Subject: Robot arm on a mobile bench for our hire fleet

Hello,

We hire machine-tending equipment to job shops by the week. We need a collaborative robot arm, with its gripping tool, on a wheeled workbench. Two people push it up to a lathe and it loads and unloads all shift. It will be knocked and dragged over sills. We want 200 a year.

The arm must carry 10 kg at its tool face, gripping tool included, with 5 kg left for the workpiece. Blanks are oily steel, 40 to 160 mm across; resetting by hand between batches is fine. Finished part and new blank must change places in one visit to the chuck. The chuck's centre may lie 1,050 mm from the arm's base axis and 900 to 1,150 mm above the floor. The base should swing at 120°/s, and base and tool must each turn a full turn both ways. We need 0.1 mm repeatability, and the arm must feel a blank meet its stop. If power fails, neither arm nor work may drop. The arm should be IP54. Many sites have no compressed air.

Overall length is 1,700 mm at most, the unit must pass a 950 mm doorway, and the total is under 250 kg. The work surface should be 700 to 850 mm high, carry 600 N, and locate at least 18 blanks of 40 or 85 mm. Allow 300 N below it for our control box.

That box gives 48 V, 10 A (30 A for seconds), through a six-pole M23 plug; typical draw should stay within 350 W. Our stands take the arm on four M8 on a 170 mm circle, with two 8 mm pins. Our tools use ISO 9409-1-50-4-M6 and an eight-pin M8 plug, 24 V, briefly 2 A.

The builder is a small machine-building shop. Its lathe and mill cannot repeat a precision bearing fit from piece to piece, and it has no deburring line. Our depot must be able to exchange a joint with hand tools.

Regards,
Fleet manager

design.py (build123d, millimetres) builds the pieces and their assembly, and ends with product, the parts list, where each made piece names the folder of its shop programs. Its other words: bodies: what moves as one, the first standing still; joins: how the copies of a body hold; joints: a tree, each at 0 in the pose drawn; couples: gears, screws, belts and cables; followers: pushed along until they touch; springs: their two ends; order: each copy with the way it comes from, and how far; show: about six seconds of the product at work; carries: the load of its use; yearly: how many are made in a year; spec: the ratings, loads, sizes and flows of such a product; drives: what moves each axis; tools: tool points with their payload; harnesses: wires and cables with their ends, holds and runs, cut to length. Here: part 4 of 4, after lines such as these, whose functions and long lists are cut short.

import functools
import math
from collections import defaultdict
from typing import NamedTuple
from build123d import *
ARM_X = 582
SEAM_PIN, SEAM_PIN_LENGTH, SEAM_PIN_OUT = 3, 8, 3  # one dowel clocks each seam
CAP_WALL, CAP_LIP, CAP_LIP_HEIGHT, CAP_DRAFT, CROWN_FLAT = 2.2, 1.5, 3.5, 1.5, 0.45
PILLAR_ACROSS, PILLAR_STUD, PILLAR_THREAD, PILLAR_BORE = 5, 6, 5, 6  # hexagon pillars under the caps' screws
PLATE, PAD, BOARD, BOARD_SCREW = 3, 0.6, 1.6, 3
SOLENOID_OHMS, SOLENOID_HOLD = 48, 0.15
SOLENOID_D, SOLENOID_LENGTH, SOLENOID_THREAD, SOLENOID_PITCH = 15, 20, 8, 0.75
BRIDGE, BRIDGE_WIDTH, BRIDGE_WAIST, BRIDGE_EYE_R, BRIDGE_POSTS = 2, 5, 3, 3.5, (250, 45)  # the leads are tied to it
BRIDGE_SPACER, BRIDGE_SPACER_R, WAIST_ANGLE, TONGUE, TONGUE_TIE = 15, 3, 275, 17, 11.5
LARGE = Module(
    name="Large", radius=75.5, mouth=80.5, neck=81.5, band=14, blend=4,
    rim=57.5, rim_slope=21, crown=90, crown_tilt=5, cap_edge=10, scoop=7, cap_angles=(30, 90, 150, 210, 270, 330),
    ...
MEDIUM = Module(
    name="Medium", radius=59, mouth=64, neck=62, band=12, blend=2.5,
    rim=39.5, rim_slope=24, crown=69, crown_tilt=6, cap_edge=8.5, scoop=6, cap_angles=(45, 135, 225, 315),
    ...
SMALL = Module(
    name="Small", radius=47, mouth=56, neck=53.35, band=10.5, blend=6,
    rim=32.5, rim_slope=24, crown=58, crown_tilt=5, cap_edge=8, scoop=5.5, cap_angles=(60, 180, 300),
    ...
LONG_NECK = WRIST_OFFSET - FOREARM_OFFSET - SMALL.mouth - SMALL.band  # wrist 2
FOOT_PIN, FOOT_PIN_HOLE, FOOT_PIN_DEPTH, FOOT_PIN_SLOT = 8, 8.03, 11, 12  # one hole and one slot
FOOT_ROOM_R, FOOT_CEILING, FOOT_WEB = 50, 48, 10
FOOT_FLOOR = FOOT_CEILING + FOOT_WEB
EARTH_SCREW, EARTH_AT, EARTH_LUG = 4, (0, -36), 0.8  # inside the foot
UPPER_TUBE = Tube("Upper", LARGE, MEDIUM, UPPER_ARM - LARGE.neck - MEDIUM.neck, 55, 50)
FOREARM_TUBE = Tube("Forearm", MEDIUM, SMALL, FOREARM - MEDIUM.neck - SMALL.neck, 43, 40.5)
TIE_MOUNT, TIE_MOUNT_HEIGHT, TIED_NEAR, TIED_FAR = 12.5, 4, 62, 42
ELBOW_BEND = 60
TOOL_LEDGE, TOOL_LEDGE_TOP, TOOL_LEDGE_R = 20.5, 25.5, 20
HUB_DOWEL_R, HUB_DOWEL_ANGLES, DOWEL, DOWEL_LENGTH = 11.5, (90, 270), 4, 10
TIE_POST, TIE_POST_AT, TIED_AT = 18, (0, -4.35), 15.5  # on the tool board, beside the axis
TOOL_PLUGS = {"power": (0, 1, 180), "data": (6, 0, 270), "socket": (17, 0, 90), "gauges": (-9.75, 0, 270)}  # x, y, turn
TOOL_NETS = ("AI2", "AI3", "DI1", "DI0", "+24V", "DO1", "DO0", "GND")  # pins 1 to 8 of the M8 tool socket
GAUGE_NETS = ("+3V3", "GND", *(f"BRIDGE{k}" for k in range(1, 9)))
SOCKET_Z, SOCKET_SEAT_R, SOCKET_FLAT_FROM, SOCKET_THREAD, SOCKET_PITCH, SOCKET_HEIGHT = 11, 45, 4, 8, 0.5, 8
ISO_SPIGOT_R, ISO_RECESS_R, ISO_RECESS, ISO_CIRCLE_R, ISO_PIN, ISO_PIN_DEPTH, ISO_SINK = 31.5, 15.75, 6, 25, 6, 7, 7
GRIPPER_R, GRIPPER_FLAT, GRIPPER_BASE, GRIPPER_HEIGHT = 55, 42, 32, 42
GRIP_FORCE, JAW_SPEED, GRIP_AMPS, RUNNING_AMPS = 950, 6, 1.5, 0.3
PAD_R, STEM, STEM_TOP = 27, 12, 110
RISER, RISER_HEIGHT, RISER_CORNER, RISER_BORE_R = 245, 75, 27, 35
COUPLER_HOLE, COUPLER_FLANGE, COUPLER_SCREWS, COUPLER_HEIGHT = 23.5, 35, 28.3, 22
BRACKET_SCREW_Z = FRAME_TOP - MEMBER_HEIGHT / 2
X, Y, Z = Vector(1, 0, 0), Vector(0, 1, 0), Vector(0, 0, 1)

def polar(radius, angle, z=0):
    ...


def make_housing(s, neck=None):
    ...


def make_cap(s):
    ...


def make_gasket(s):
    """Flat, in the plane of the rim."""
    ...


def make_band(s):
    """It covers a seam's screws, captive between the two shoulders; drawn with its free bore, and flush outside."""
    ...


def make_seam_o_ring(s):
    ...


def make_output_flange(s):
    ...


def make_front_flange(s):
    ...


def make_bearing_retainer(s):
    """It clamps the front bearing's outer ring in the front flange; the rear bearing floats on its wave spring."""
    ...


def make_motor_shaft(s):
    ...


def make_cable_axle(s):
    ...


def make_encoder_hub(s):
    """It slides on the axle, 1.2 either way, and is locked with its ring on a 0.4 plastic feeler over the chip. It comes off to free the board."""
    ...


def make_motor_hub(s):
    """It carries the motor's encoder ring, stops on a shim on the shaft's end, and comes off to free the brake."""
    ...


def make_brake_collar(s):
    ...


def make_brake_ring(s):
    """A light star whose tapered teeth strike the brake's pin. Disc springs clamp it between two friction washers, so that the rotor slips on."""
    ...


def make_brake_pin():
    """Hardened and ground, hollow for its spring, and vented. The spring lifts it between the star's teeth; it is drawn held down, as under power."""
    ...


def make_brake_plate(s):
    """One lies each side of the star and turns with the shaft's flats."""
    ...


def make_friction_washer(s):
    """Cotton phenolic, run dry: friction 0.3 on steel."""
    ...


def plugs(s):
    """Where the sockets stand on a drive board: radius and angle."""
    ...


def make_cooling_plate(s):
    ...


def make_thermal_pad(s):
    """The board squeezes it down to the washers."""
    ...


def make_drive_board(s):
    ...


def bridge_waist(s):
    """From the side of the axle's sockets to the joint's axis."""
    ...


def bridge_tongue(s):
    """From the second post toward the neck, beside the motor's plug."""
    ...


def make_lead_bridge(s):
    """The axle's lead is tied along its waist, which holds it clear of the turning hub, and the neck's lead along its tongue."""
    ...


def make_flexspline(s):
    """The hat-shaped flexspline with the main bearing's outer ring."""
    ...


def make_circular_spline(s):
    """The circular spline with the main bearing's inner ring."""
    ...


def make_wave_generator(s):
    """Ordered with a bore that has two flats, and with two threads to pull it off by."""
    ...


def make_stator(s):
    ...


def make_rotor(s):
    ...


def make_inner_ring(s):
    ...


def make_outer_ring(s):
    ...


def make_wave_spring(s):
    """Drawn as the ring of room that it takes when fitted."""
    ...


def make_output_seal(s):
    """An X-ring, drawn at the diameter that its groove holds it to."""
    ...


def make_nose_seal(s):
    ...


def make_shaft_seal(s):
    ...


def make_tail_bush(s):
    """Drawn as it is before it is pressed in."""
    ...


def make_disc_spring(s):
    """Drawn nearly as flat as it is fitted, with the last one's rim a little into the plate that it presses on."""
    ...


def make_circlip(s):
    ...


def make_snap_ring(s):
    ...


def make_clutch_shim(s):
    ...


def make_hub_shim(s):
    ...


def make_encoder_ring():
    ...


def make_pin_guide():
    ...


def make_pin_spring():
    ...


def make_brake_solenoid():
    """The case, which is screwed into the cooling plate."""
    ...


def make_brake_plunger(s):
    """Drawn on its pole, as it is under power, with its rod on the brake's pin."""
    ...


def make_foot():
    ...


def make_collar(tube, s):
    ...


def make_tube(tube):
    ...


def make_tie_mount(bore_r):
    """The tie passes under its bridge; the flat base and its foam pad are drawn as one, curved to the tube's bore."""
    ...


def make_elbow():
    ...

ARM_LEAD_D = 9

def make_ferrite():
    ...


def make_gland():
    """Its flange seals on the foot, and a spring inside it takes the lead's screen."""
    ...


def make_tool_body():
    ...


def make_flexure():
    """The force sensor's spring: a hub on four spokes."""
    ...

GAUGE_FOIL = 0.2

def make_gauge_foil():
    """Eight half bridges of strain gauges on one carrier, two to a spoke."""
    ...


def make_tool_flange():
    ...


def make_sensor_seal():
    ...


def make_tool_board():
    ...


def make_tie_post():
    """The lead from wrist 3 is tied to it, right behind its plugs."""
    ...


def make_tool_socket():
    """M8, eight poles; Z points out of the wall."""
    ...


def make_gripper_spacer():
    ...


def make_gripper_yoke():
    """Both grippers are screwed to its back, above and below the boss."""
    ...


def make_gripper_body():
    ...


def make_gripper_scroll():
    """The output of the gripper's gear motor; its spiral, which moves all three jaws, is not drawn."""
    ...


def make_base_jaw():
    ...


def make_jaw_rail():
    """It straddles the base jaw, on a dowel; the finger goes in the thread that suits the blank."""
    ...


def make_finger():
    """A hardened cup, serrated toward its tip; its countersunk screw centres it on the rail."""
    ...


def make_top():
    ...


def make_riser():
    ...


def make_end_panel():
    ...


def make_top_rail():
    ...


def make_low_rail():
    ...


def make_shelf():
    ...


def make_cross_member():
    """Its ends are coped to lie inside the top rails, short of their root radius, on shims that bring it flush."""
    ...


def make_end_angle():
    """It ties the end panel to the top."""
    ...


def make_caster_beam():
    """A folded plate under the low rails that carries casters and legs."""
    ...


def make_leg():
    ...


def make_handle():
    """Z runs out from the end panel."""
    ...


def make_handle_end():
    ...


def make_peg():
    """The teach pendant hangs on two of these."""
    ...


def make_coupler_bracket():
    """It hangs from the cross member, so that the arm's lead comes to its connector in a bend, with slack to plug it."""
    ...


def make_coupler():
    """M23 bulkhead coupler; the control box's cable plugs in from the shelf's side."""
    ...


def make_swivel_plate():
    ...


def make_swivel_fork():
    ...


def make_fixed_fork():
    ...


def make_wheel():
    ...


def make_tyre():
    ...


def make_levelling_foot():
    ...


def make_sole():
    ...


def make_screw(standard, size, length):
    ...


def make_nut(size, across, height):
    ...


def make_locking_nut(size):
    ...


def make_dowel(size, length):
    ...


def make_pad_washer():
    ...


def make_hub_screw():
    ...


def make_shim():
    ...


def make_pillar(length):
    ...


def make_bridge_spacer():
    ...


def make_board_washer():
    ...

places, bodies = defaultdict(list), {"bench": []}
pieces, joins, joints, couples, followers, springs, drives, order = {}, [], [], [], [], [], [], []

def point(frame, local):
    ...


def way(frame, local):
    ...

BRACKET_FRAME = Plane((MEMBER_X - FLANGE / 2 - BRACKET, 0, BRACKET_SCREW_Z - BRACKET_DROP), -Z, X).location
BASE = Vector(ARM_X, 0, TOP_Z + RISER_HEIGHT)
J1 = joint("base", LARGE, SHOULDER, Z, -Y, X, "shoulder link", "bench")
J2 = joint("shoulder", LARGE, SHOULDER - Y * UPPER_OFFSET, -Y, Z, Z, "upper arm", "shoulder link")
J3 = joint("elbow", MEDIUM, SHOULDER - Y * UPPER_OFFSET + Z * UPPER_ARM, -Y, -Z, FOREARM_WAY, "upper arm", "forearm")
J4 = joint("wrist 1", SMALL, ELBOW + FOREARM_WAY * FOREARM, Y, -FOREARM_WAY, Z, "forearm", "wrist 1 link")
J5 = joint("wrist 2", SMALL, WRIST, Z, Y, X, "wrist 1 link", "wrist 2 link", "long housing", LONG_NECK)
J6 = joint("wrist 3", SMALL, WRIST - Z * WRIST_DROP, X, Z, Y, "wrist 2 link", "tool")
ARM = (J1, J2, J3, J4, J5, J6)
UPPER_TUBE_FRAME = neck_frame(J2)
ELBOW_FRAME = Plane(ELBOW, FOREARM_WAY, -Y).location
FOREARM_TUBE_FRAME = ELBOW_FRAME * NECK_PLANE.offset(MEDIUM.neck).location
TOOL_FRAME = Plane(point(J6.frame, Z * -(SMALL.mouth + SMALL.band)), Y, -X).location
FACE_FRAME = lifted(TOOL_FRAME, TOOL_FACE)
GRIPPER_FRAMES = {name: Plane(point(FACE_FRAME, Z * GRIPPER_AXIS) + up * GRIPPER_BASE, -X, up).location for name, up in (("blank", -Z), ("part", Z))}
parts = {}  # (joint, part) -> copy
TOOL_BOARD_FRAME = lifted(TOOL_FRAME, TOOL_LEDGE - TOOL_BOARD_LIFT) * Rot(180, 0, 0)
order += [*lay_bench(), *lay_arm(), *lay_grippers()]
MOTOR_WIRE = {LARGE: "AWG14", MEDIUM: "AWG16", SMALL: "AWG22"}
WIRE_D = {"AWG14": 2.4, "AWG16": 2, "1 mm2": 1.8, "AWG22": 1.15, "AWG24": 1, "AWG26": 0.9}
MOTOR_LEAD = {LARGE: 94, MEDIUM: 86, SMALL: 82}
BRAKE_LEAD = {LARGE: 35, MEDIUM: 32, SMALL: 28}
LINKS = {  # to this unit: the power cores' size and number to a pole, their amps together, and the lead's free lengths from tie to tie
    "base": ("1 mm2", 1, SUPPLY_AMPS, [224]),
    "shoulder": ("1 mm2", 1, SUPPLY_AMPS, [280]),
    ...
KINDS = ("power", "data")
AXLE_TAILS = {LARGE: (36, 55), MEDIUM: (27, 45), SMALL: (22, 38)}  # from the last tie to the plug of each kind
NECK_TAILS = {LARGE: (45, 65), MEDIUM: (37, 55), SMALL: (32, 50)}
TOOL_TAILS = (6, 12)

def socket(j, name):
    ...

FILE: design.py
def tool_socket(name):
    return {"board": "Tool board-1", "ref": f"J{list(TOOL_PLUGS).index(name) + 1}"}


def points(frame, *local):
    return [point(frame, p) for p in local]


def arch_z(s):
    """Leads turn over this close under the cap."""
    return s.crown - CAP_WALL - s.radius / 15


def link_cores(unit):
    """Plug and pin at each end, net, size, colour and amps of each wire.

    The data pair is twisted and laid up with the power cores. The wrists' power plugs have a row of three pins to each pole.
    """
    size, count, amps, _ = LINKS[unit]
    plus_from, net = (3, "+48V>+48V_IN") if unit == "tool" else (count, "+48V")
    return [*((f"power.{k}", f"power.{k}", "GND", size, "black", round(amps / count, 2)) for k in range(1, count + 1)),
            *((f"power.{plus_from + k}", f"power.{count + k}", net, size, "red", round(amps / count, 2)) for k in range(1, count + 1)),
            ("data.1", "data.1", "BUS_A", "AWG26", "white", 0.1), ("data.2", "data.2", "BUS_B", "AWG26", "blue", 0.1)]


def bundle_r(unit):
    return 0.6 * math.hypot(*(WIRE_D[core[3]] for core in link_cores(unit))) + 0.1


class Leg(NamedTuple):
    """One end of a lead: its tie, the plugs and the run from the tie to each, and the points onward."""
    tie: dict
    plugs: dict
    tails: dict
    onward: list


def bridge_leg(j, side, lengths, unit, bar_ends, tied_at, onward, when):
    s, along = j.size, (bar_ends[1] - bar_ends[0]).normalized()
    tie = bar_ends[0] + along * tied_at + along.cross(Z) * (BRIDGE_WAIST / 2 + bundle_r(unit)) + Z * (s.bridge_z + BRIDGE / 2)
    return Leg({"tie": parts[j.name, "lead bridge"], "at": point(j.frame, tie), "along": way(j.frame, along), **({"after": when["after"]} if "after" in when else {})},
               {kind: {**socket(j, f"{side} {kind}"), **when} for kind in KINDS},
               {kind: [length, point(j.frame, tie * 0.4 + polar(*plugs(s)[f"{side} {kind}"], arch_z(s)) * 0.6)] for kind, length in zip(KINDS, lengths)},
               points(j.frame, *onward))


def axle_leg(j, unit, **when):
    """From the board's sockets along the bridge's waist, and down the hollow axle."""
    s = j.size
    return bridge_leg(j, "axle", AXLE_TAILS[s], unit, bridge_waist(s), s.plug_r / 4, (Z * s.axle_end, Z * s.edge), when)


def neck_leg(j, unit, **when):
    """From the board's sockets along the bridge's tongue, and into the neck."""
    s = j.size
    return bridge_leg(j, "neck", NECK_TAILS[s], unit, bridge_tongue(s), TONGUE_TIE, [(s.radius - 2, s.motor_plug / 2 + 2, 0.8 * s.throat_r)], when)


def tool_leg():
    beside = Vector(*TIE_POST_AT, BOARD + TIED_AT) + Y * (PILLAR_ACROSS / 2 + bundle_r("tool"))
    return Leg({"tie": "Tie post-1", "at": point(TOOL_BOARD_FRAME, beside), "along": way(TOOL_BOARD_FRAME, Z)},
               {kind: tool_socket(kind) for kind in KINDS}, {kind: [length] for kind, length in zip(KINDS, TOOL_TAILS)}, [])


def tube_ties(unit, tube, frame):
    return {name: {"tie": f"{tube.name} tube tie mount-{k}", "at": point(frame, (tube.bore_r - TIE_MOUNT_HEIGHT - bundle_r(unit), 0, z)), "along": way(frame, Z)}
            for k, (name, z) in enumerate((("near", TIED_NEAR), ("far", tube.length - TIED_FAR)), 1)}


def twisted(*via):
    return {"via": via, "cover": "twisted"}


def tails(name, leg):
    return [twisted(name, *run, f"{name} {kind}") for kind, run in leg.tails.items()]


def leg_plugs(name, leg):
    return {f"{name} {kind}": plug for kind, plug in leg.plugs.items()}


def link(unit, after, start, end, in_tube=None, bend=()):
    leaving, arriving = [*start.onward, *bend], [*end.onward[::-1], "out"]
    stretches = [[*leaving, "near"], ["far"], arriving] if in_tube else [leaving + arriving]
    return {"name": f"{unit.capitalize()} lead", "after": after, "ends": leg_plugs("in", start) | leg_plugs("out", end),
            "holds": {"in": start.tie, **(in_tube or {}), "out": end.tie},
            "runs": [twisted("in", *(item for length, stretch in zip(LINKS[unit][-1], stretches) for item in (length, *stretch))), *tails("in", start), *tails("out", end)],
            "wires": [[net, f"in {first}", f"out {last}", f"{size} {colour} PTFE flex", amps] for first, last, net, size, colour, amps in link_cores(unit)]}


def links():
    """The chain of leads from the base's board to the tool's.

    The tool's lead is plugged and tied in the tool unit first, threaded through wrist 3 as it is seated, and plugged in under the open cap.
    """
    bend = points(ELBOW_FRAME, (0.3 * ELBOW_BEND, 0, 0.6 * ELBOW_BEND))
    return [link(J2.name, "@shoulder module", neck_leg(J1, J2.name), axle_leg(J2, J2.name)),
            link(J3.name, "Upper tube tie mount-2", neck_leg(J2, J3.name, after="@upper tube"),
                 neck_leg(J3, J3.name, after="@elbow module"), tube_ties(J3.name, UPPER_TUBE, UPPER_TUBE_FRAME)),
            link(J4.name, "Forearm tube tie mount-2", axle_leg(J3, J4.name, after="@forearm tube", keyed="label"),
                 neck_leg(J4, J4.name, after="@wrist 1 module"), tube_ties(J4.name, FOREARM_TUBE, FOREARM_TUBE_FRAME), bend),
            *(link(b.name, f"@{b.name} module", axle_leg(a, b.name), neck_leg(b, b.name)) for a, b in ((J4, J5), (J5, J6))),
            link("tool", "Tool socket-1", axle_leg(J6, "tool", after="@tool unit"), tool_leg())]


def arm_lead():
    """A hybrid cable, three power cores and a twisted pair, from the coupler to the gland in the foot; its cores go on through the base's axle."""
    leg, (size, _, _, lengths) = axle_leg(J1, J1.name, after="@base module", fitted_in_place=True), LINKS[J1.name]
    cores = [(f"out {pin}", *core) for _, pin, *core in link_cores(J1.name)]
    cores.insert(2, ("earth.1", "PE", size, "green-yellow", 0))  # pole 3 of an M23 power connector leads, and is its earth
    jacket, lug = BASE + Z * (FOOT_FLOOR + 6), BASE + Vector(*EARTH_AT, FOOT_FLOOR)
    return {"name": "Arm lead", "after": "Ferrite-1",
            "ends": {"coupler": {"on": "Coupler-1", "by": "M23 6", "at": point(BRACKET_FRAME, Z * COUPLER_HEIGHT), "out": X, "row": Y, "after": "@foot"},
                     "jacket": {"by": "strip", "at": jacket, "along": Z},
                     "earth": {"on": f"Button screw M{EARTH_SCREW}x6-1", "by": f"ring M{EARTH_SCREW}", "at": lug, "out": X, "row": Z}, **leg_plugs("out", leg)},
            "holds": {"gland": {"by": "Gland-1", "at": BASE + Z * (FOOT_CEILING - 12), "along": Z}, "out": leg.tie},
            "runs": [["coupler", 240, [ARM_X + RISER_BORE_R / 2, 0, BRACKET_SCREW_Z], "gland", 28, "jacket"], twisted("jacket", *lengths, *leg.onward[::-1], "out"),
                     ["jacket", 80, jacket + Vector(16, -3, 12), lug + Vector(30, 14, 6), "earth"], *tails("out", leg)],
            "cables": [{"kind": "3x1+2x0.14 screened robot cable", "d": ARM_LEAD_D, "from": "coupler", "to": "jacket",
                        "cores": [[net, str(pin), str(pin), f"{colour} {size}", amps] for pin, (_, net, size, colour, amps) in enumerate(cores, 1)]}],
            "wires": [[net, f"jacket.{pin}", to, f"{size} {colour} PTFE flex", amps] for pin, (to, net, size, colour, amps) in enumerate(cores, 1)]}


def module_leads(j):
    s, board = j.size, parts[j.name, "drive board"]
    gap, motor_x, top = (s.board_flat + s.inner_r) / 2, plugs(s)["motor"][0], s.plate_z + PLATE + SOLENOID_LENGTH - 3
    windings = {"on": parts[j.name, "stator"], "by": "lead", "at": point(j.frame, (s.leads_r, 0, s.stator_back)), "out": way(j.frame, Z), "row": way(j.frame, Y),
                "pitch": WIRE_D[MOTOR_WIRE[s]]}
    coil = {"on": parts[j.name, "solenoid"], "by": "lead", "at": point(j.frame, (-s.solenoid_r, SOLENOID_D / 2, top)), "out": way(j.frame, Y), "row": way(j.frame, X), "pitch": 2}
    if s is LARGE:  # there is room to turn the three wires over side by side
        route = points(j.frame, (gap + 2, 0, s.plate_z - 4), (gap + 4, 0, s.bridge_z + 7), (motor_x + 9, 0, arch_z(s) + 5))
    else:
        route = points(j.frame, (gap - 2, -2, s.guide_top - 2), (gap, -0.2 * s.radius, s.board_top), (motor_x + 2, -0.25 * s.radius, arch_z(s)))
    over = polar(*plugs(s)["brake"], top)
    return [{"name": f"{j.name.capitalize()} motor lead", "after": board, "ends": {"motor": windings, "board": {**socket(j, "motor"), "fitted_in_place": True}},
             "runs": [["motor", MOTOR_LEAD[s], *route, "board"]],
             "wires": [[phase, f"motor.{pin}", f"board.{pin}", f"{MOTOR_WIRE[s]} {colour} PTFE", s.amps] for pin, (phase, colour) in enumerate(zip("UVW", ("red", "white", "black")), 1)]},
            {"name": f"{j.name.capitalize()} brake lead", "after": board, "ends": {"coil": coil, "board": socket(j, "brake")},
             "runs": [["coil", BRAKE_LEAD[s], point(j.frame, over), "board"]],
             "wires": [["+48V", "coil.1", "board.1", "AWG28 red PTFE", SOLENOID_HOLD], ["BRAKE", "coil.2", "board.3", "AWG28 black PTFE", SOLENOID_HOLD]]}]


def tool_leads():
    def pigtail(name, copy, after, plug, nets, wire, length, at, out, *route):
        unit = {"on": copy, "by": "lead", "at": point(TOOL_FRAME, at), "out": way(TOOL_FRAME, out), "row": way(TOOL_FRAME, Y), "pitch": 0.7}
        colours = ("white", "brown", "green", "yellow", "grey", "pink", "blue", "red", "black", "violet")
        return {"name": name, "after": after, "ends": {"unit": unit, "board": {**tool_socket(plug), "fitted_in_place": True}},
                "runs": [["unit", length, *points(TOOL_FRAME, *route), "board"]],
                "wires": [[net, f"unit.{pin}", f"board.{pin}", f"{wire} {colour} PTFE", GRIP_AMPS + RUNNING_AMPS if plug == "socket" and net in ("+24V", "GND") else 0.03]
                          for pin, (net, colour) in enumerate(zip(nets, colours), 1)]}

    along, outward = way(TOOL_FRAME, Z), polar(1, 60)
    ends = {name: {"on": f"Gripper body-{k}", "by": "lead", "at": point(frame, Z * 12) + outward * GRIPPER_FLAT, "out": outward, "row": Z, "pitch": 0.8}
            for k, (name, frame) in enumerate(GRIPPER_FRAMES.items(), 1)}
    plug = {"on": "Tool socket-1", "by": "M8 8", "at": point(TOOL_FRAME, (SOCKET_SEAT_R + SOCKET_HEIGHT, 0, SOCKET_Z)), "out": way(TOOL_FRAME, X), "row": Z, "exit": along}
    cables = [{"kind": "4x0.14 robot cable", "d": 3.5, "from": "plug", "to": name,
               "cores": [[net, str(TOOL_NETS.index(net) + 1), str(pin), colour, amps] for pin, (net, colour, amps) in
                         enumerate((("+24V", "brown", RUNNING_AMPS), ("GND", "blue", RUNNING_AMPS), (f"DO{k}", "white", 0.01), (f"DI{k}", "black", 0.01)), 1)]} for k, name in enumerate(ends)]
    return [pigtail("Gauge lead", "Gauge foil-1", "@tool board", "gauges", GAUGE_NETS, "AWG30", 40, (-17, 0, TOOL_LEDGE_TOP - GAUGE_FOIL), -Z, (-18, 0, 12), (-13, 0, 2)),
            pigtail("Tool socket lead", "Tool socket-1", "Tool socket-1", "socket", TOOL_NETS, "AWG26", 32, (SOCKET_SEAT_R - 10, 0, SOCKET_Z), -X, (28, 0, 6), (22, 0, 2)),
            {"name": "Gripper lead", "ends": {"plug": plug, **ends}, "runs": [["plug", 105, name] for name in ends], "cables": cables}]  # the plug is moulded on both cables


harnesses = [arm_lead(), *(lead for j in ARM for lead in module_leads(j)), *links(), *tool_leads()]


def copies(piece, shape):
    return [where * shape for where in places[piece]]


if __name__ == "__main__":
    assembly = Compound(children=[
        *copies("Caster beam", make_caster_beam()),  # Caster beam
        *copies("Low rail", make_low_rail()),  # Low rail
        *copies("Leg", make_leg()),  # Leg
        *copies("Swivel plate", make_swivel_plate()),  # Swivel plate
        *copies("Swivel fork", make_swivel_fork()),  # Swivel fork
        *copies("Swivel wheel", make_wheel()),  # Swivel wheel
        *copies("Swivel tyre", make_tyre()),  # Swivel tyre
        *copies("Caster nut", make_locking_nut(8)),  # Caster nut
        *copies("Levelling foot", make_levelling_foot()),  # Levelling foot
        *copies("Foot sole", make_sole()),  # Foot sole
        *copies("Lock nut", make_nut(STEM, 18, 6)),  # Lock nut
        *copies("Fixed fork", make_fixed_fork()),  # Fixed fork
        *copies("Fixed wheel", make_wheel()),  # Fixed wheel
        *copies("Fixed tyre", make_tyre()),  # Fixed tyre
        *copies("Shelf", make_shelf()),  # Shelf
        *copies("Cross member", make_cross_member()),  # Cross member
        *copies("Top rail", make_top_rail()),  # Top rail
        *copies("Shim", make_shim()),  # Shim
        *copies("Top", make_top()),  # Top
        *copies("End angle", make_end_angle()),  # End angle
        *copies("Coupler bracket", make_coupler_bracket()),  # Coupler bracket
        *copies("Coupler", make_coupler()),  # Coupler
        *copies("End panel", make_end_panel()),  # End panel
        *copies("Handle", make_handle()),  # Handle
        *copies("Handle end", make_handle_end()),  # Handle end
        *copies("Peg", make_peg()),  # Peg
        *copies("Foot pin", make_dowel(FOOT_PIN, 20)),  # Foot pin
        *copies("Riser", make_riser()),  # Riser
        *copies("Riser nut", make_locking_nut(10)),  # Riser nut
        *copies("Foot", make_foot()),  # Foot
        *copies("Gland", make_gland()),  # Gland
        *copies("Ferrite", make_ferrite()),  # Ferrite
        *copies("Large seam O-ring", make_seam_o_ring(LARGE)),  # Large seam O-ring
        *copies("Elbow", make_elbow()),  # Elbow
        *copies("Medium seam O-ring", make_seam_o_ring(MEDIUM)),  # Medium seam O-ring
        *copies("Large housing", make_housing(LARGE)),  # Large housing
        *copies("Large stator", make_stator(LARGE)),  # Large stator
        *copies("Large wave spring", make_wave_spring(LARGE)),  # Large wave spring
        *copies("Large motor shaft", make_motor_shaft(LARGE)),  # Large motor shaft
        *copies("Large rotor", make_rotor(LARGE)),  # Large rotor
        *copies("Large tail bush", make_tail_bush(LARGE)),  # Large tail bush
        *copies("Large bearing inner ring", make_inner_ring(LARGE)),  # Large bearing inner ring
        *copies("Large bearing outer ring", make_outer_ring(LARGE)),  # Large bearing outer ring
        *copies("Large front flange", make_front_flange(LARGE)),  # Large front flange
        *copies("Large shaft seal", make_shaft_seal(LARGE)),  # Large shaft seal
        *copies("Large output seal", make_output_seal(LARGE)),  # Large output seal
        *copies("Large flexspline", make_flexspline(LARGE)),  # Large flexspline
        *copies("Large circular spline", make_circular_spline(LARGE)),  # Large circular spline
        *copies("Large wave generator", make_wave_generator(LARGE)),  # Large wave generator
        *copies("Large output flange", make_output_flange(LARGE)),  # Large output flange
        *copies("Large cable axle", make_cable_axle(LARGE)),  # Large cable axle
        *copies("Large brake collar", make_brake_collar(LARGE)),  # Large brake collar
        *copies("Large brake ring", make_brake_ring(LARGE)),  # Large brake ring
        *copies("Large disc spring", make_disc_spring(LARGE)),  # Large disc spring
        *copies("Large brake plate", make_brake_plate(LARGE)),  # Large brake plate
        *copies("Large friction washer", make_friction_washer(LARGE)),  # Large friction washer
        *copies("Large circlip", make_circlip(LARGE)),  # Large circlip
        *copies("Large clutch shim", make_clutch_shim(LARGE)),  # Large clutch shim
        *copies("Large hub shim", make_hub_shim(LARGE)),  # Large hub shim
        *copies("Large brake solenoid", make_brake_solenoid()),  # Large brake solenoid
        *copies("Large brake plunger", make_brake_plunger(LARGE)),  # Large brake plunger
        *copies("Large bearing retainer", make_bearing_retainer(LARGE)),  # Large bearing retainer
        *copies("Large snap ring", make_snap_ring(LARGE)),  # Large snap ring
        *copies("Large nose seal", make_nose_seal(LARGE)),  # Large nose seal
        *copies("Large lead bridge", make_lead_bridge(LARGE)),  # Large lead bridge
        *copies("Large motor hub", make_motor_hub(LARGE)),  # Large motor hub
        *copies("Large encoder hub", make_encoder_hub(LARGE)),  # Large encoder hub
        *copies("Brake pin guide", make_pin_guide()),  # Brake pin guide
        *copies("Brake pin spring", make_pin_spring()),  # Brake pin spring
        *copies("Brake pin", make_brake_pin()),  # Brake pin
        *copies("Large cooling plate", make_cooling_plate(LARGE)),  # Large cooling plate
        *copies("Large thermal pad", make_thermal_pad(LARGE)),  # Large thermal pad
        *copies("Pad washer", make_pad_washer()),  # Pad washer
        *copies("Large drive board", make_drive_board(LARGE)),  # Large drive board
        *copies("Hub screw", make_hub_screw()),  # Hub screw
        *copies("Encoder ring", make_encoder_ring()),  # Encoder ring
        *copies("Bridge spacer", make_bridge_spacer()),  # Bridge spacer
        *copies("Seam pin", make_dowel(SEAM_PIN, SEAM_PIN_LENGTH)),  # Seam pin
        *copies("Large band", make_band(LARGE)),  # Large band
        *copies("Upper tube", make_tube(UPPER_TUBE)),  # Upper tube
        *copies("Upper wide collar", make_collar(UPPER_TUBE, UPPER_TUBE.wide)),  # Upper wide collar
        *copies("Upper narrow collar", make_collar(UPPER_TUBE, UPPER_TUBE.narrow)),  # Upper narrow collar
        *copies("Upper tube tie mount", make_tie_mount(UPPER_TUBE.bore_r)),  # Upper tube tie mount
        *copies("Medium housing", make_housing(MEDIUM)),  # Medium housing
        *copies("Medium stator", make_stator(MEDIUM)),  # Medium stator
        *copies("Medium wave spring", make_wave_spring(MEDIUM)),  # Medium wave spring
        *copies("Medium motor shaft", make_motor_shaft(MEDIUM)),  # Medium motor shaft
        *copies("Medium rotor", make_rotor(MEDIUM)),  # Medium rotor
        *copies("Medium tail bush", make_tail_bush(MEDIUM)),  # Medium tail bush
        *copies("Medium bearing inner ring", make_inner_ring(MEDIUM)),  # Medium bearing inner ring
        *copies("Medium bearing outer ring", make_outer_ring(MEDIUM)),  # Medium bearing outer ring
        *copies("Medium front flange", make_front_flange(MEDIUM)),  # Medium front flange
        *copies("Medium shaft seal", make_shaft_seal(MEDIUM)),  # Medium shaft seal
        *copies("Medium output seal", make_output_seal(MEDIUM)),  # Medium output seal
        *copies("Medium flexspline", make_flexspline(MEDIUM)),  # Medium flexspline
        *copies("Medium circular spline", make_circular_spline(MEDIUM)),  # Medium circular spline
        *copies("Medium wave generator", make_wave_generator(MEDIUM)),  # Medium wave generator
        *copies("Medium output flange", make_output_flange(MEDIUM)),  # Medium output flange
        *copies("Medium cable axle", make_cable_axle(MEDIUM)),  # Medium cable axle
        *copies("Medium brake collar", make_brake_collar(MEDIUM)),  # Medium brake collar
        *copies("Medium brake ring", make_brake_ring(MEDIUM)),  # Medium brake ring
        *copies("Medium disc spring", make_disc_spring(MEDIUM)),  # Medium disc spring
        *copies("Medium brake plate", make_brake_plate(MEDIUM)),  # Medium brake plate
        *copies("Medium friction washer", make_friction_washer(MEDIUM)),  # Medium friction washer
        *copies("Medium circlip", make_circlip(MEDIUM)),  # Medium circlip
        *copies("Medium clutch shim", make_clutch_shim(MEDIUM)),  # Medium clutch shim
        *copies("Medium hub shim", make_hub_shim(MEDIUM)),  # Medium hub shim
        *copies("Medium brake solenoid", make_brake_solenoid()),  # Medium brake solenoid
        *copies("Medium brake plunger", make_brake_plunger(MEDIUM)),  # Medium brake plunger
        *copies("Medium bearing retainer", make_bearing_retainer(MEDIUM)),  # Medium bearing retainer
        *copies("Medium snap ring", make_snap_ring(MEDIUM)),  # Medium snap ring
        *copies("Medium nose seal", make_nose_seal(MEDIUM)),  # Medium nose seal
        *copies("Medium lead bridge", make_lead_bridge(MEDIUM)),  # Medium lead bridge
        *copies("Medium motor hub", make_motor_hub(MEDIUM)),  # Medium motor hub
        *copies("Medium encoder hub", make_encoder_hub(MEDIUM)),  # Medium encoder hub
        *copies("Medium cooling plate", make_cooling_plate(MEDIUM)),  # Medium cooling plate
        *copies("Medium thermal pad", make_thermal_pad(MEDIUM)),  # Medium thermal pad
        *copies("Medium drive board", make_drive_board(MEDIUM)),  # Medium drive board
        *copies("Medium band", make_band(MEDIUM)),  # Medium band
        *copies("Forearm tube", make_tube(FOREARM_TUBE)),  # Forearm tube
        *copies("Forearm wide collar", make_collar(FOREARM_TUBE, FOREARM_TUBE.wide)),  # Forearm wide collar
        *copies("Forearm narrow collar", make_collar(FOREARM_TUBE, FOREARM_TUBE.narrow)),  # Forearm narrow collar
        *copies("Forearm tube tie mount", make_tie_mount(FOREARM_TUBE.bore_r)),  # Forearm tube tie mount
        *copies("Small housing", make_housing(SMALL)),  # Small housing
        *copies("Small stator", make_stator(SMALL)),  # Small stator
        *copies("Small wave spring", make_wave_spring(SMALL)),  # Small wave spring
        *copies("Small motor shaft", make_motor_shaft(SMALL)),  # Small motor shaft
        *copies("Small rotor", make_rotor(SMALL)),  # Small rotor
        *copies("Small tail bush", make_tail_bush(SMALL)),  # Small tail bush
        *copies("Small bearing inner ring", make_inner_ring(SMALL)),  # Small bearing inner ring
        *copies("Small bearing outer ring", make_outer_ring(SMALL)),  # Small bearing outer ring
        *copies("Small front flange", make_front_flange(SMALL)),  # Small front flange
        *copies("Small shaft seal", make_shaft_seal(SMALL)),  # Small shaft seal
        *copies("Small output seal", make_output_seal(SMALL)),  # Small output seal
        *copies("Small flexspline", make_flexspline(SMALL)),  # Small flexspline
        *copies("Small circular spline", make_circular_spline(SMALL)),  # Small circular spline
        *copies("Small wave generator", make_wave_generator(SMALL)),  # Small wave generator
        *copies("Small output flange", make_output_flange(SMALL)),  # Small output flange
        *copies("Small cable axle", make_cable_axle(SMALL)),  # Small cable axle
        *copies("Small brake collar", make_brake_collar(SMALL)),  # Small brake collar
        *copies("Small brake ring", make_brake_ring(SMALL)),  # Small brake ring
        *copies("Small disc spring", make_disc_spring(SMALL)),  # Small disc spring
        *copies("Small brake plate", make_brake_plate(SMALL)),  # Small brake plate
        *copies("Small friction washer", make_friction_washer(SMALL)),  # Small friction washer
        *copies("Small circlip", make_circlip(SMALL)),  # Small circlip
        *copies("Small clutch shim", make_clutch_shim(SMALL)),  # Small clutch shim
        *copies("Small hub shim", make_hub_shim(SMALL)),  # Small hub shim
        *copies("Small brake solenoid", make_brake_solenoid()),  # Small brake solenoid
        *copies("Small brake plunger", make_brake_plunger(SMALL)),  # Small brake plunger
        *copies("Small nose seal", make_nose_seal(SMALL)),  # Small nose seal
        *copies("Small lead bridge", make_lead_bridge(SMALL)),  # Small lead bridge
        *copies("Small motor hub", make_motor_hub(SMALL)),  # Small motor hub
        *copies("Small encoder hub", make_encoder_hub(SMALL)),  # Small encoder hub
        *copies("Small cooling plate", make_cooling_plate(SMALL)),  # Small cooling plate
        *copies("Small thermal pad", make_thermal_pad(SMALL)),  # Small thermal pad
        *copies("Small drive board", make_drive_board(SMALL)),  # Small drive board
        *copies("Small seam O-ring", make_seam_o_ring(SMALL)),  # Small seam O-ring
        *copies("Small band", make_band(SMALL)),  # Small band
        *copies("Small long housing", make_housing(SMALL, LONG_NECK)),  # Small long housing
        *copies("Tool flange", make_tool_flange()),  # Tool flange
        *copies("Sensor seal", make_sensor_seal()),  # Sensor seal
        *copies("Flexure", make_flexure()),  # Flexure
        *copies("Gauge foil", make_gauge_foil()),  # Gauge foil
        *copies("Tool body", make_tool_body()),  # Tool body
        *copies("Board washer", make_board_washer()),  # Board washer
        *copies("Tool board", make_tool_board()),  # Tool board
        *copies("Tool socket", make_tool_socket()),  # Tool socket
        *copies("Tie post", make_tie_post()),  # Tie post
        *copies("Dowel", make_dowel(DOWEL, DOWEL_LENGTH)),  # Dowel
        *copies("Cap pillar 8", make_pillar(8)),  # Cap pillar 8
        *copies("Cap pillar 12", make_pillar(12)),  # Cap pillar 12
        *copies("Cap pillar 25", make_pillar(25)),  # Cap pillar 25
        *copies("Cap pillar 35", make_pillar(35)),  # Cap pillar 35
        *copies("Cap pillar 45", make_pillar(45)),  # Cap pillar 45
        *copies("Large gasket", make_gasket(LARGE)),  # Large gasket
        *copies("Large cap", make_cap(LARGE)),  # Large cap
        *copies("Medium gasket", make_gasket(MEDIUM)),  # Medium gasket
        *copies("Medium cap", make_cap(MEDIUM)),  # Medium cap
        *copies("Small gasket", make_gasket(SMALL)),  # Small gasket
        *copies("Small cap", make_cap(SMALL)),  # Small cap
        *copies("Tool pin", make_dowel(ISO_PIN, 2 * ISO_PIN_DEPTH)),  # Tool pin
        *copies("Gripper spacer", make_gripper_spacer()),  # Gripper spacer
        *copies("Gripper yoke", make_gripper_yoke()),  # Gripper yoke

        *copies("Gripper body", make_gripper_body()),  # Gripper body
        *copies("Base jaw", make_base_jaw()),  # Base jaw
        *copies("Gripper scroll", make_gripper_scroll()),  # Gripper scroll
        *copies("Jaw rail", make_jaw_rail()),  # Jaw rail
        *copies("Finger", make_finger()),  # Finger
        *copies("Button screw M3x6", make_screw("ISO7380", 3, 6)),  # Button screw M3x6
        *copies("Button screw M4x6", make_screw("ISO7380", 4, 6)),  # Button screw M4x6
        *copies("Button screw M5x12", make_screw("ISO7380", 5, 12)),  # Button screw M5x12
        *copies("Button screw M6x10", make_screw("ISO7380", 6, 10)),  # Button screw M6x10
        *copies("Button screw M6x12", make_screw("ISO7380", 6, 12)),  # Button screw M6x12
        *copies("Cap screw M10x90", make_screw("ISO4762", 10, 90)),  # Cap screw M10x90
        *copies("Cap screw M2.5x6", make_screw("ISO4762", 2.5, 6)),  # Cap screw M2.5x6
        *copies("Cap screw M3x12", make_screw("ISO4762", 3, 12)),  # Cap screw M3x12
        *copies("Cap screw M3x25", make_screw("ISO4762", 3, 25)),  # Cap screw M3x25
        *copies("Cap screw M3x30", make_screw("ISO4762", 3, 30)),  # Cap screw M3x30
        *copies("Cap screw M3x8", make_screw("ISO4762", 3, 8)),  # Cap screw M3x8
        *copies("Cap screw M4x14", make_screw("ISO4762", 4, 14)),  # Cap screw M4x14
        *copies("Cap screw M4x16", make_screw("ISO4762", 4, 16)),  # Cap screw M4x16
        *copies("Cap screw M4x30", make_screw("ISO4762", 4, 30)),  # Cap screw M4x30
        *copies("Cap screw M5x20", make_screw("ISO4762", 5, 20)),  # Cap screw M5x20
        *copies("Cap screw M5x40", make_screw("ISO4762", 5, 40)),  # Cap screw M5x40
        *copies("Cap screw M6x110", make_screw("ISO4762", 6, 110)),  # Cap screw M6x110
        *copies("Cap screw M6x16", make_screw("ISO4762", 6, 16)),  # Cap screw M6x16
        *copies("Cap screw M8x20", make_screw("ISO4762", 8, 20)),  # Cap screw M8x20
        *copies("Cap screw M8x30", make_screw("ISO4762", 8, 30)),  # Cap screw M8x30
        *copies("Countersunk screw M3x8", make_screw("ISO10642", 3, 8)),  # Countersunk screw M3x8
        *copies("Countersunk screw M3x10", make_screw("ISO10642", 3, 10)),  # Countersunk screw M3x10
        *copies("Countersunk screw M4x10", make_screw("ISO10642", 4, 10)),  # Countersunk screw M4x10
        *copies("Countersunk screw M4x12", make_screw("ISO10642", 4, 12)),  # Countersunk screw M4x12
        *copies("Countersunk screw M5x16", make_screw("ISO10642", 5, 16)),  # Countersunk screw M5x16
        *copies("Countersunk screw M6x16", make_screw("ISO10642", 6, 16)),  # Countersunk screw M6x16
    ])

product = {
    "name": "Collaborative arm with double gripper on a mobile lathe-tending bench",
    "yearly": 200,  # complete cells
    "pieces": pieces,
    "bodies": bodies,
    "joins": joins,
    "joints": joints,
    "couples": couples,
    "followers": followers,
    "springs": springs,
    "drives": drives,
    "tools": [{"on": "Tool flange-1", "at": FACE_FRAME.position, "payload_kg": 10}],
    "harnesses": harnesses,
    "order": order,
    "carries": [{"on": ["Top-1"], "newtons": 600}, {"on": ["Shelf-1"], "newtons": 300}],
    "show": [{"move": {"base": -0.9, "shoulder": 37, "elbow": -11.9, "wrist 1": 25.1, "blank jaw 1": 3, "part jaw 1": 3}, "seconds": 1.1},
             {"move": {"blank jaw 1": 0}, "seconds": 0.8},
             {"move": {"shoulder": 10, "elbow": -20, "wrist 1": -10, "part jaw 1": 6}, "seconds": 0.8},
             {"move": {"base": -90, "shoulder": 25, "elbow": -35, "wrist 2": 20, "wrist 3": -90}, "seconds": 1.3},
             {"move": {"part jaw 1": 0}, "seconds": 1.6},
             {"move": {"wrist 2": -20, "wrist 3": 90}, "seconds": 1.2},
             {"move": {"blank jaw 1": 3}, "seconds": 0.8},
             {"move": dict.fromkeys((*(j.name for j in ARM), "blank jaw 1", "part jaw 1"), 0), "seconds": 1.3}],
    "spec": {"grams": 33500 + 5000 + 180000, "volts": 48, "watts": 350, "ip": 54, "mates": [["Foot-1", "PCD 170"], ["Tool flange-1", "PCD 50"]]},
}
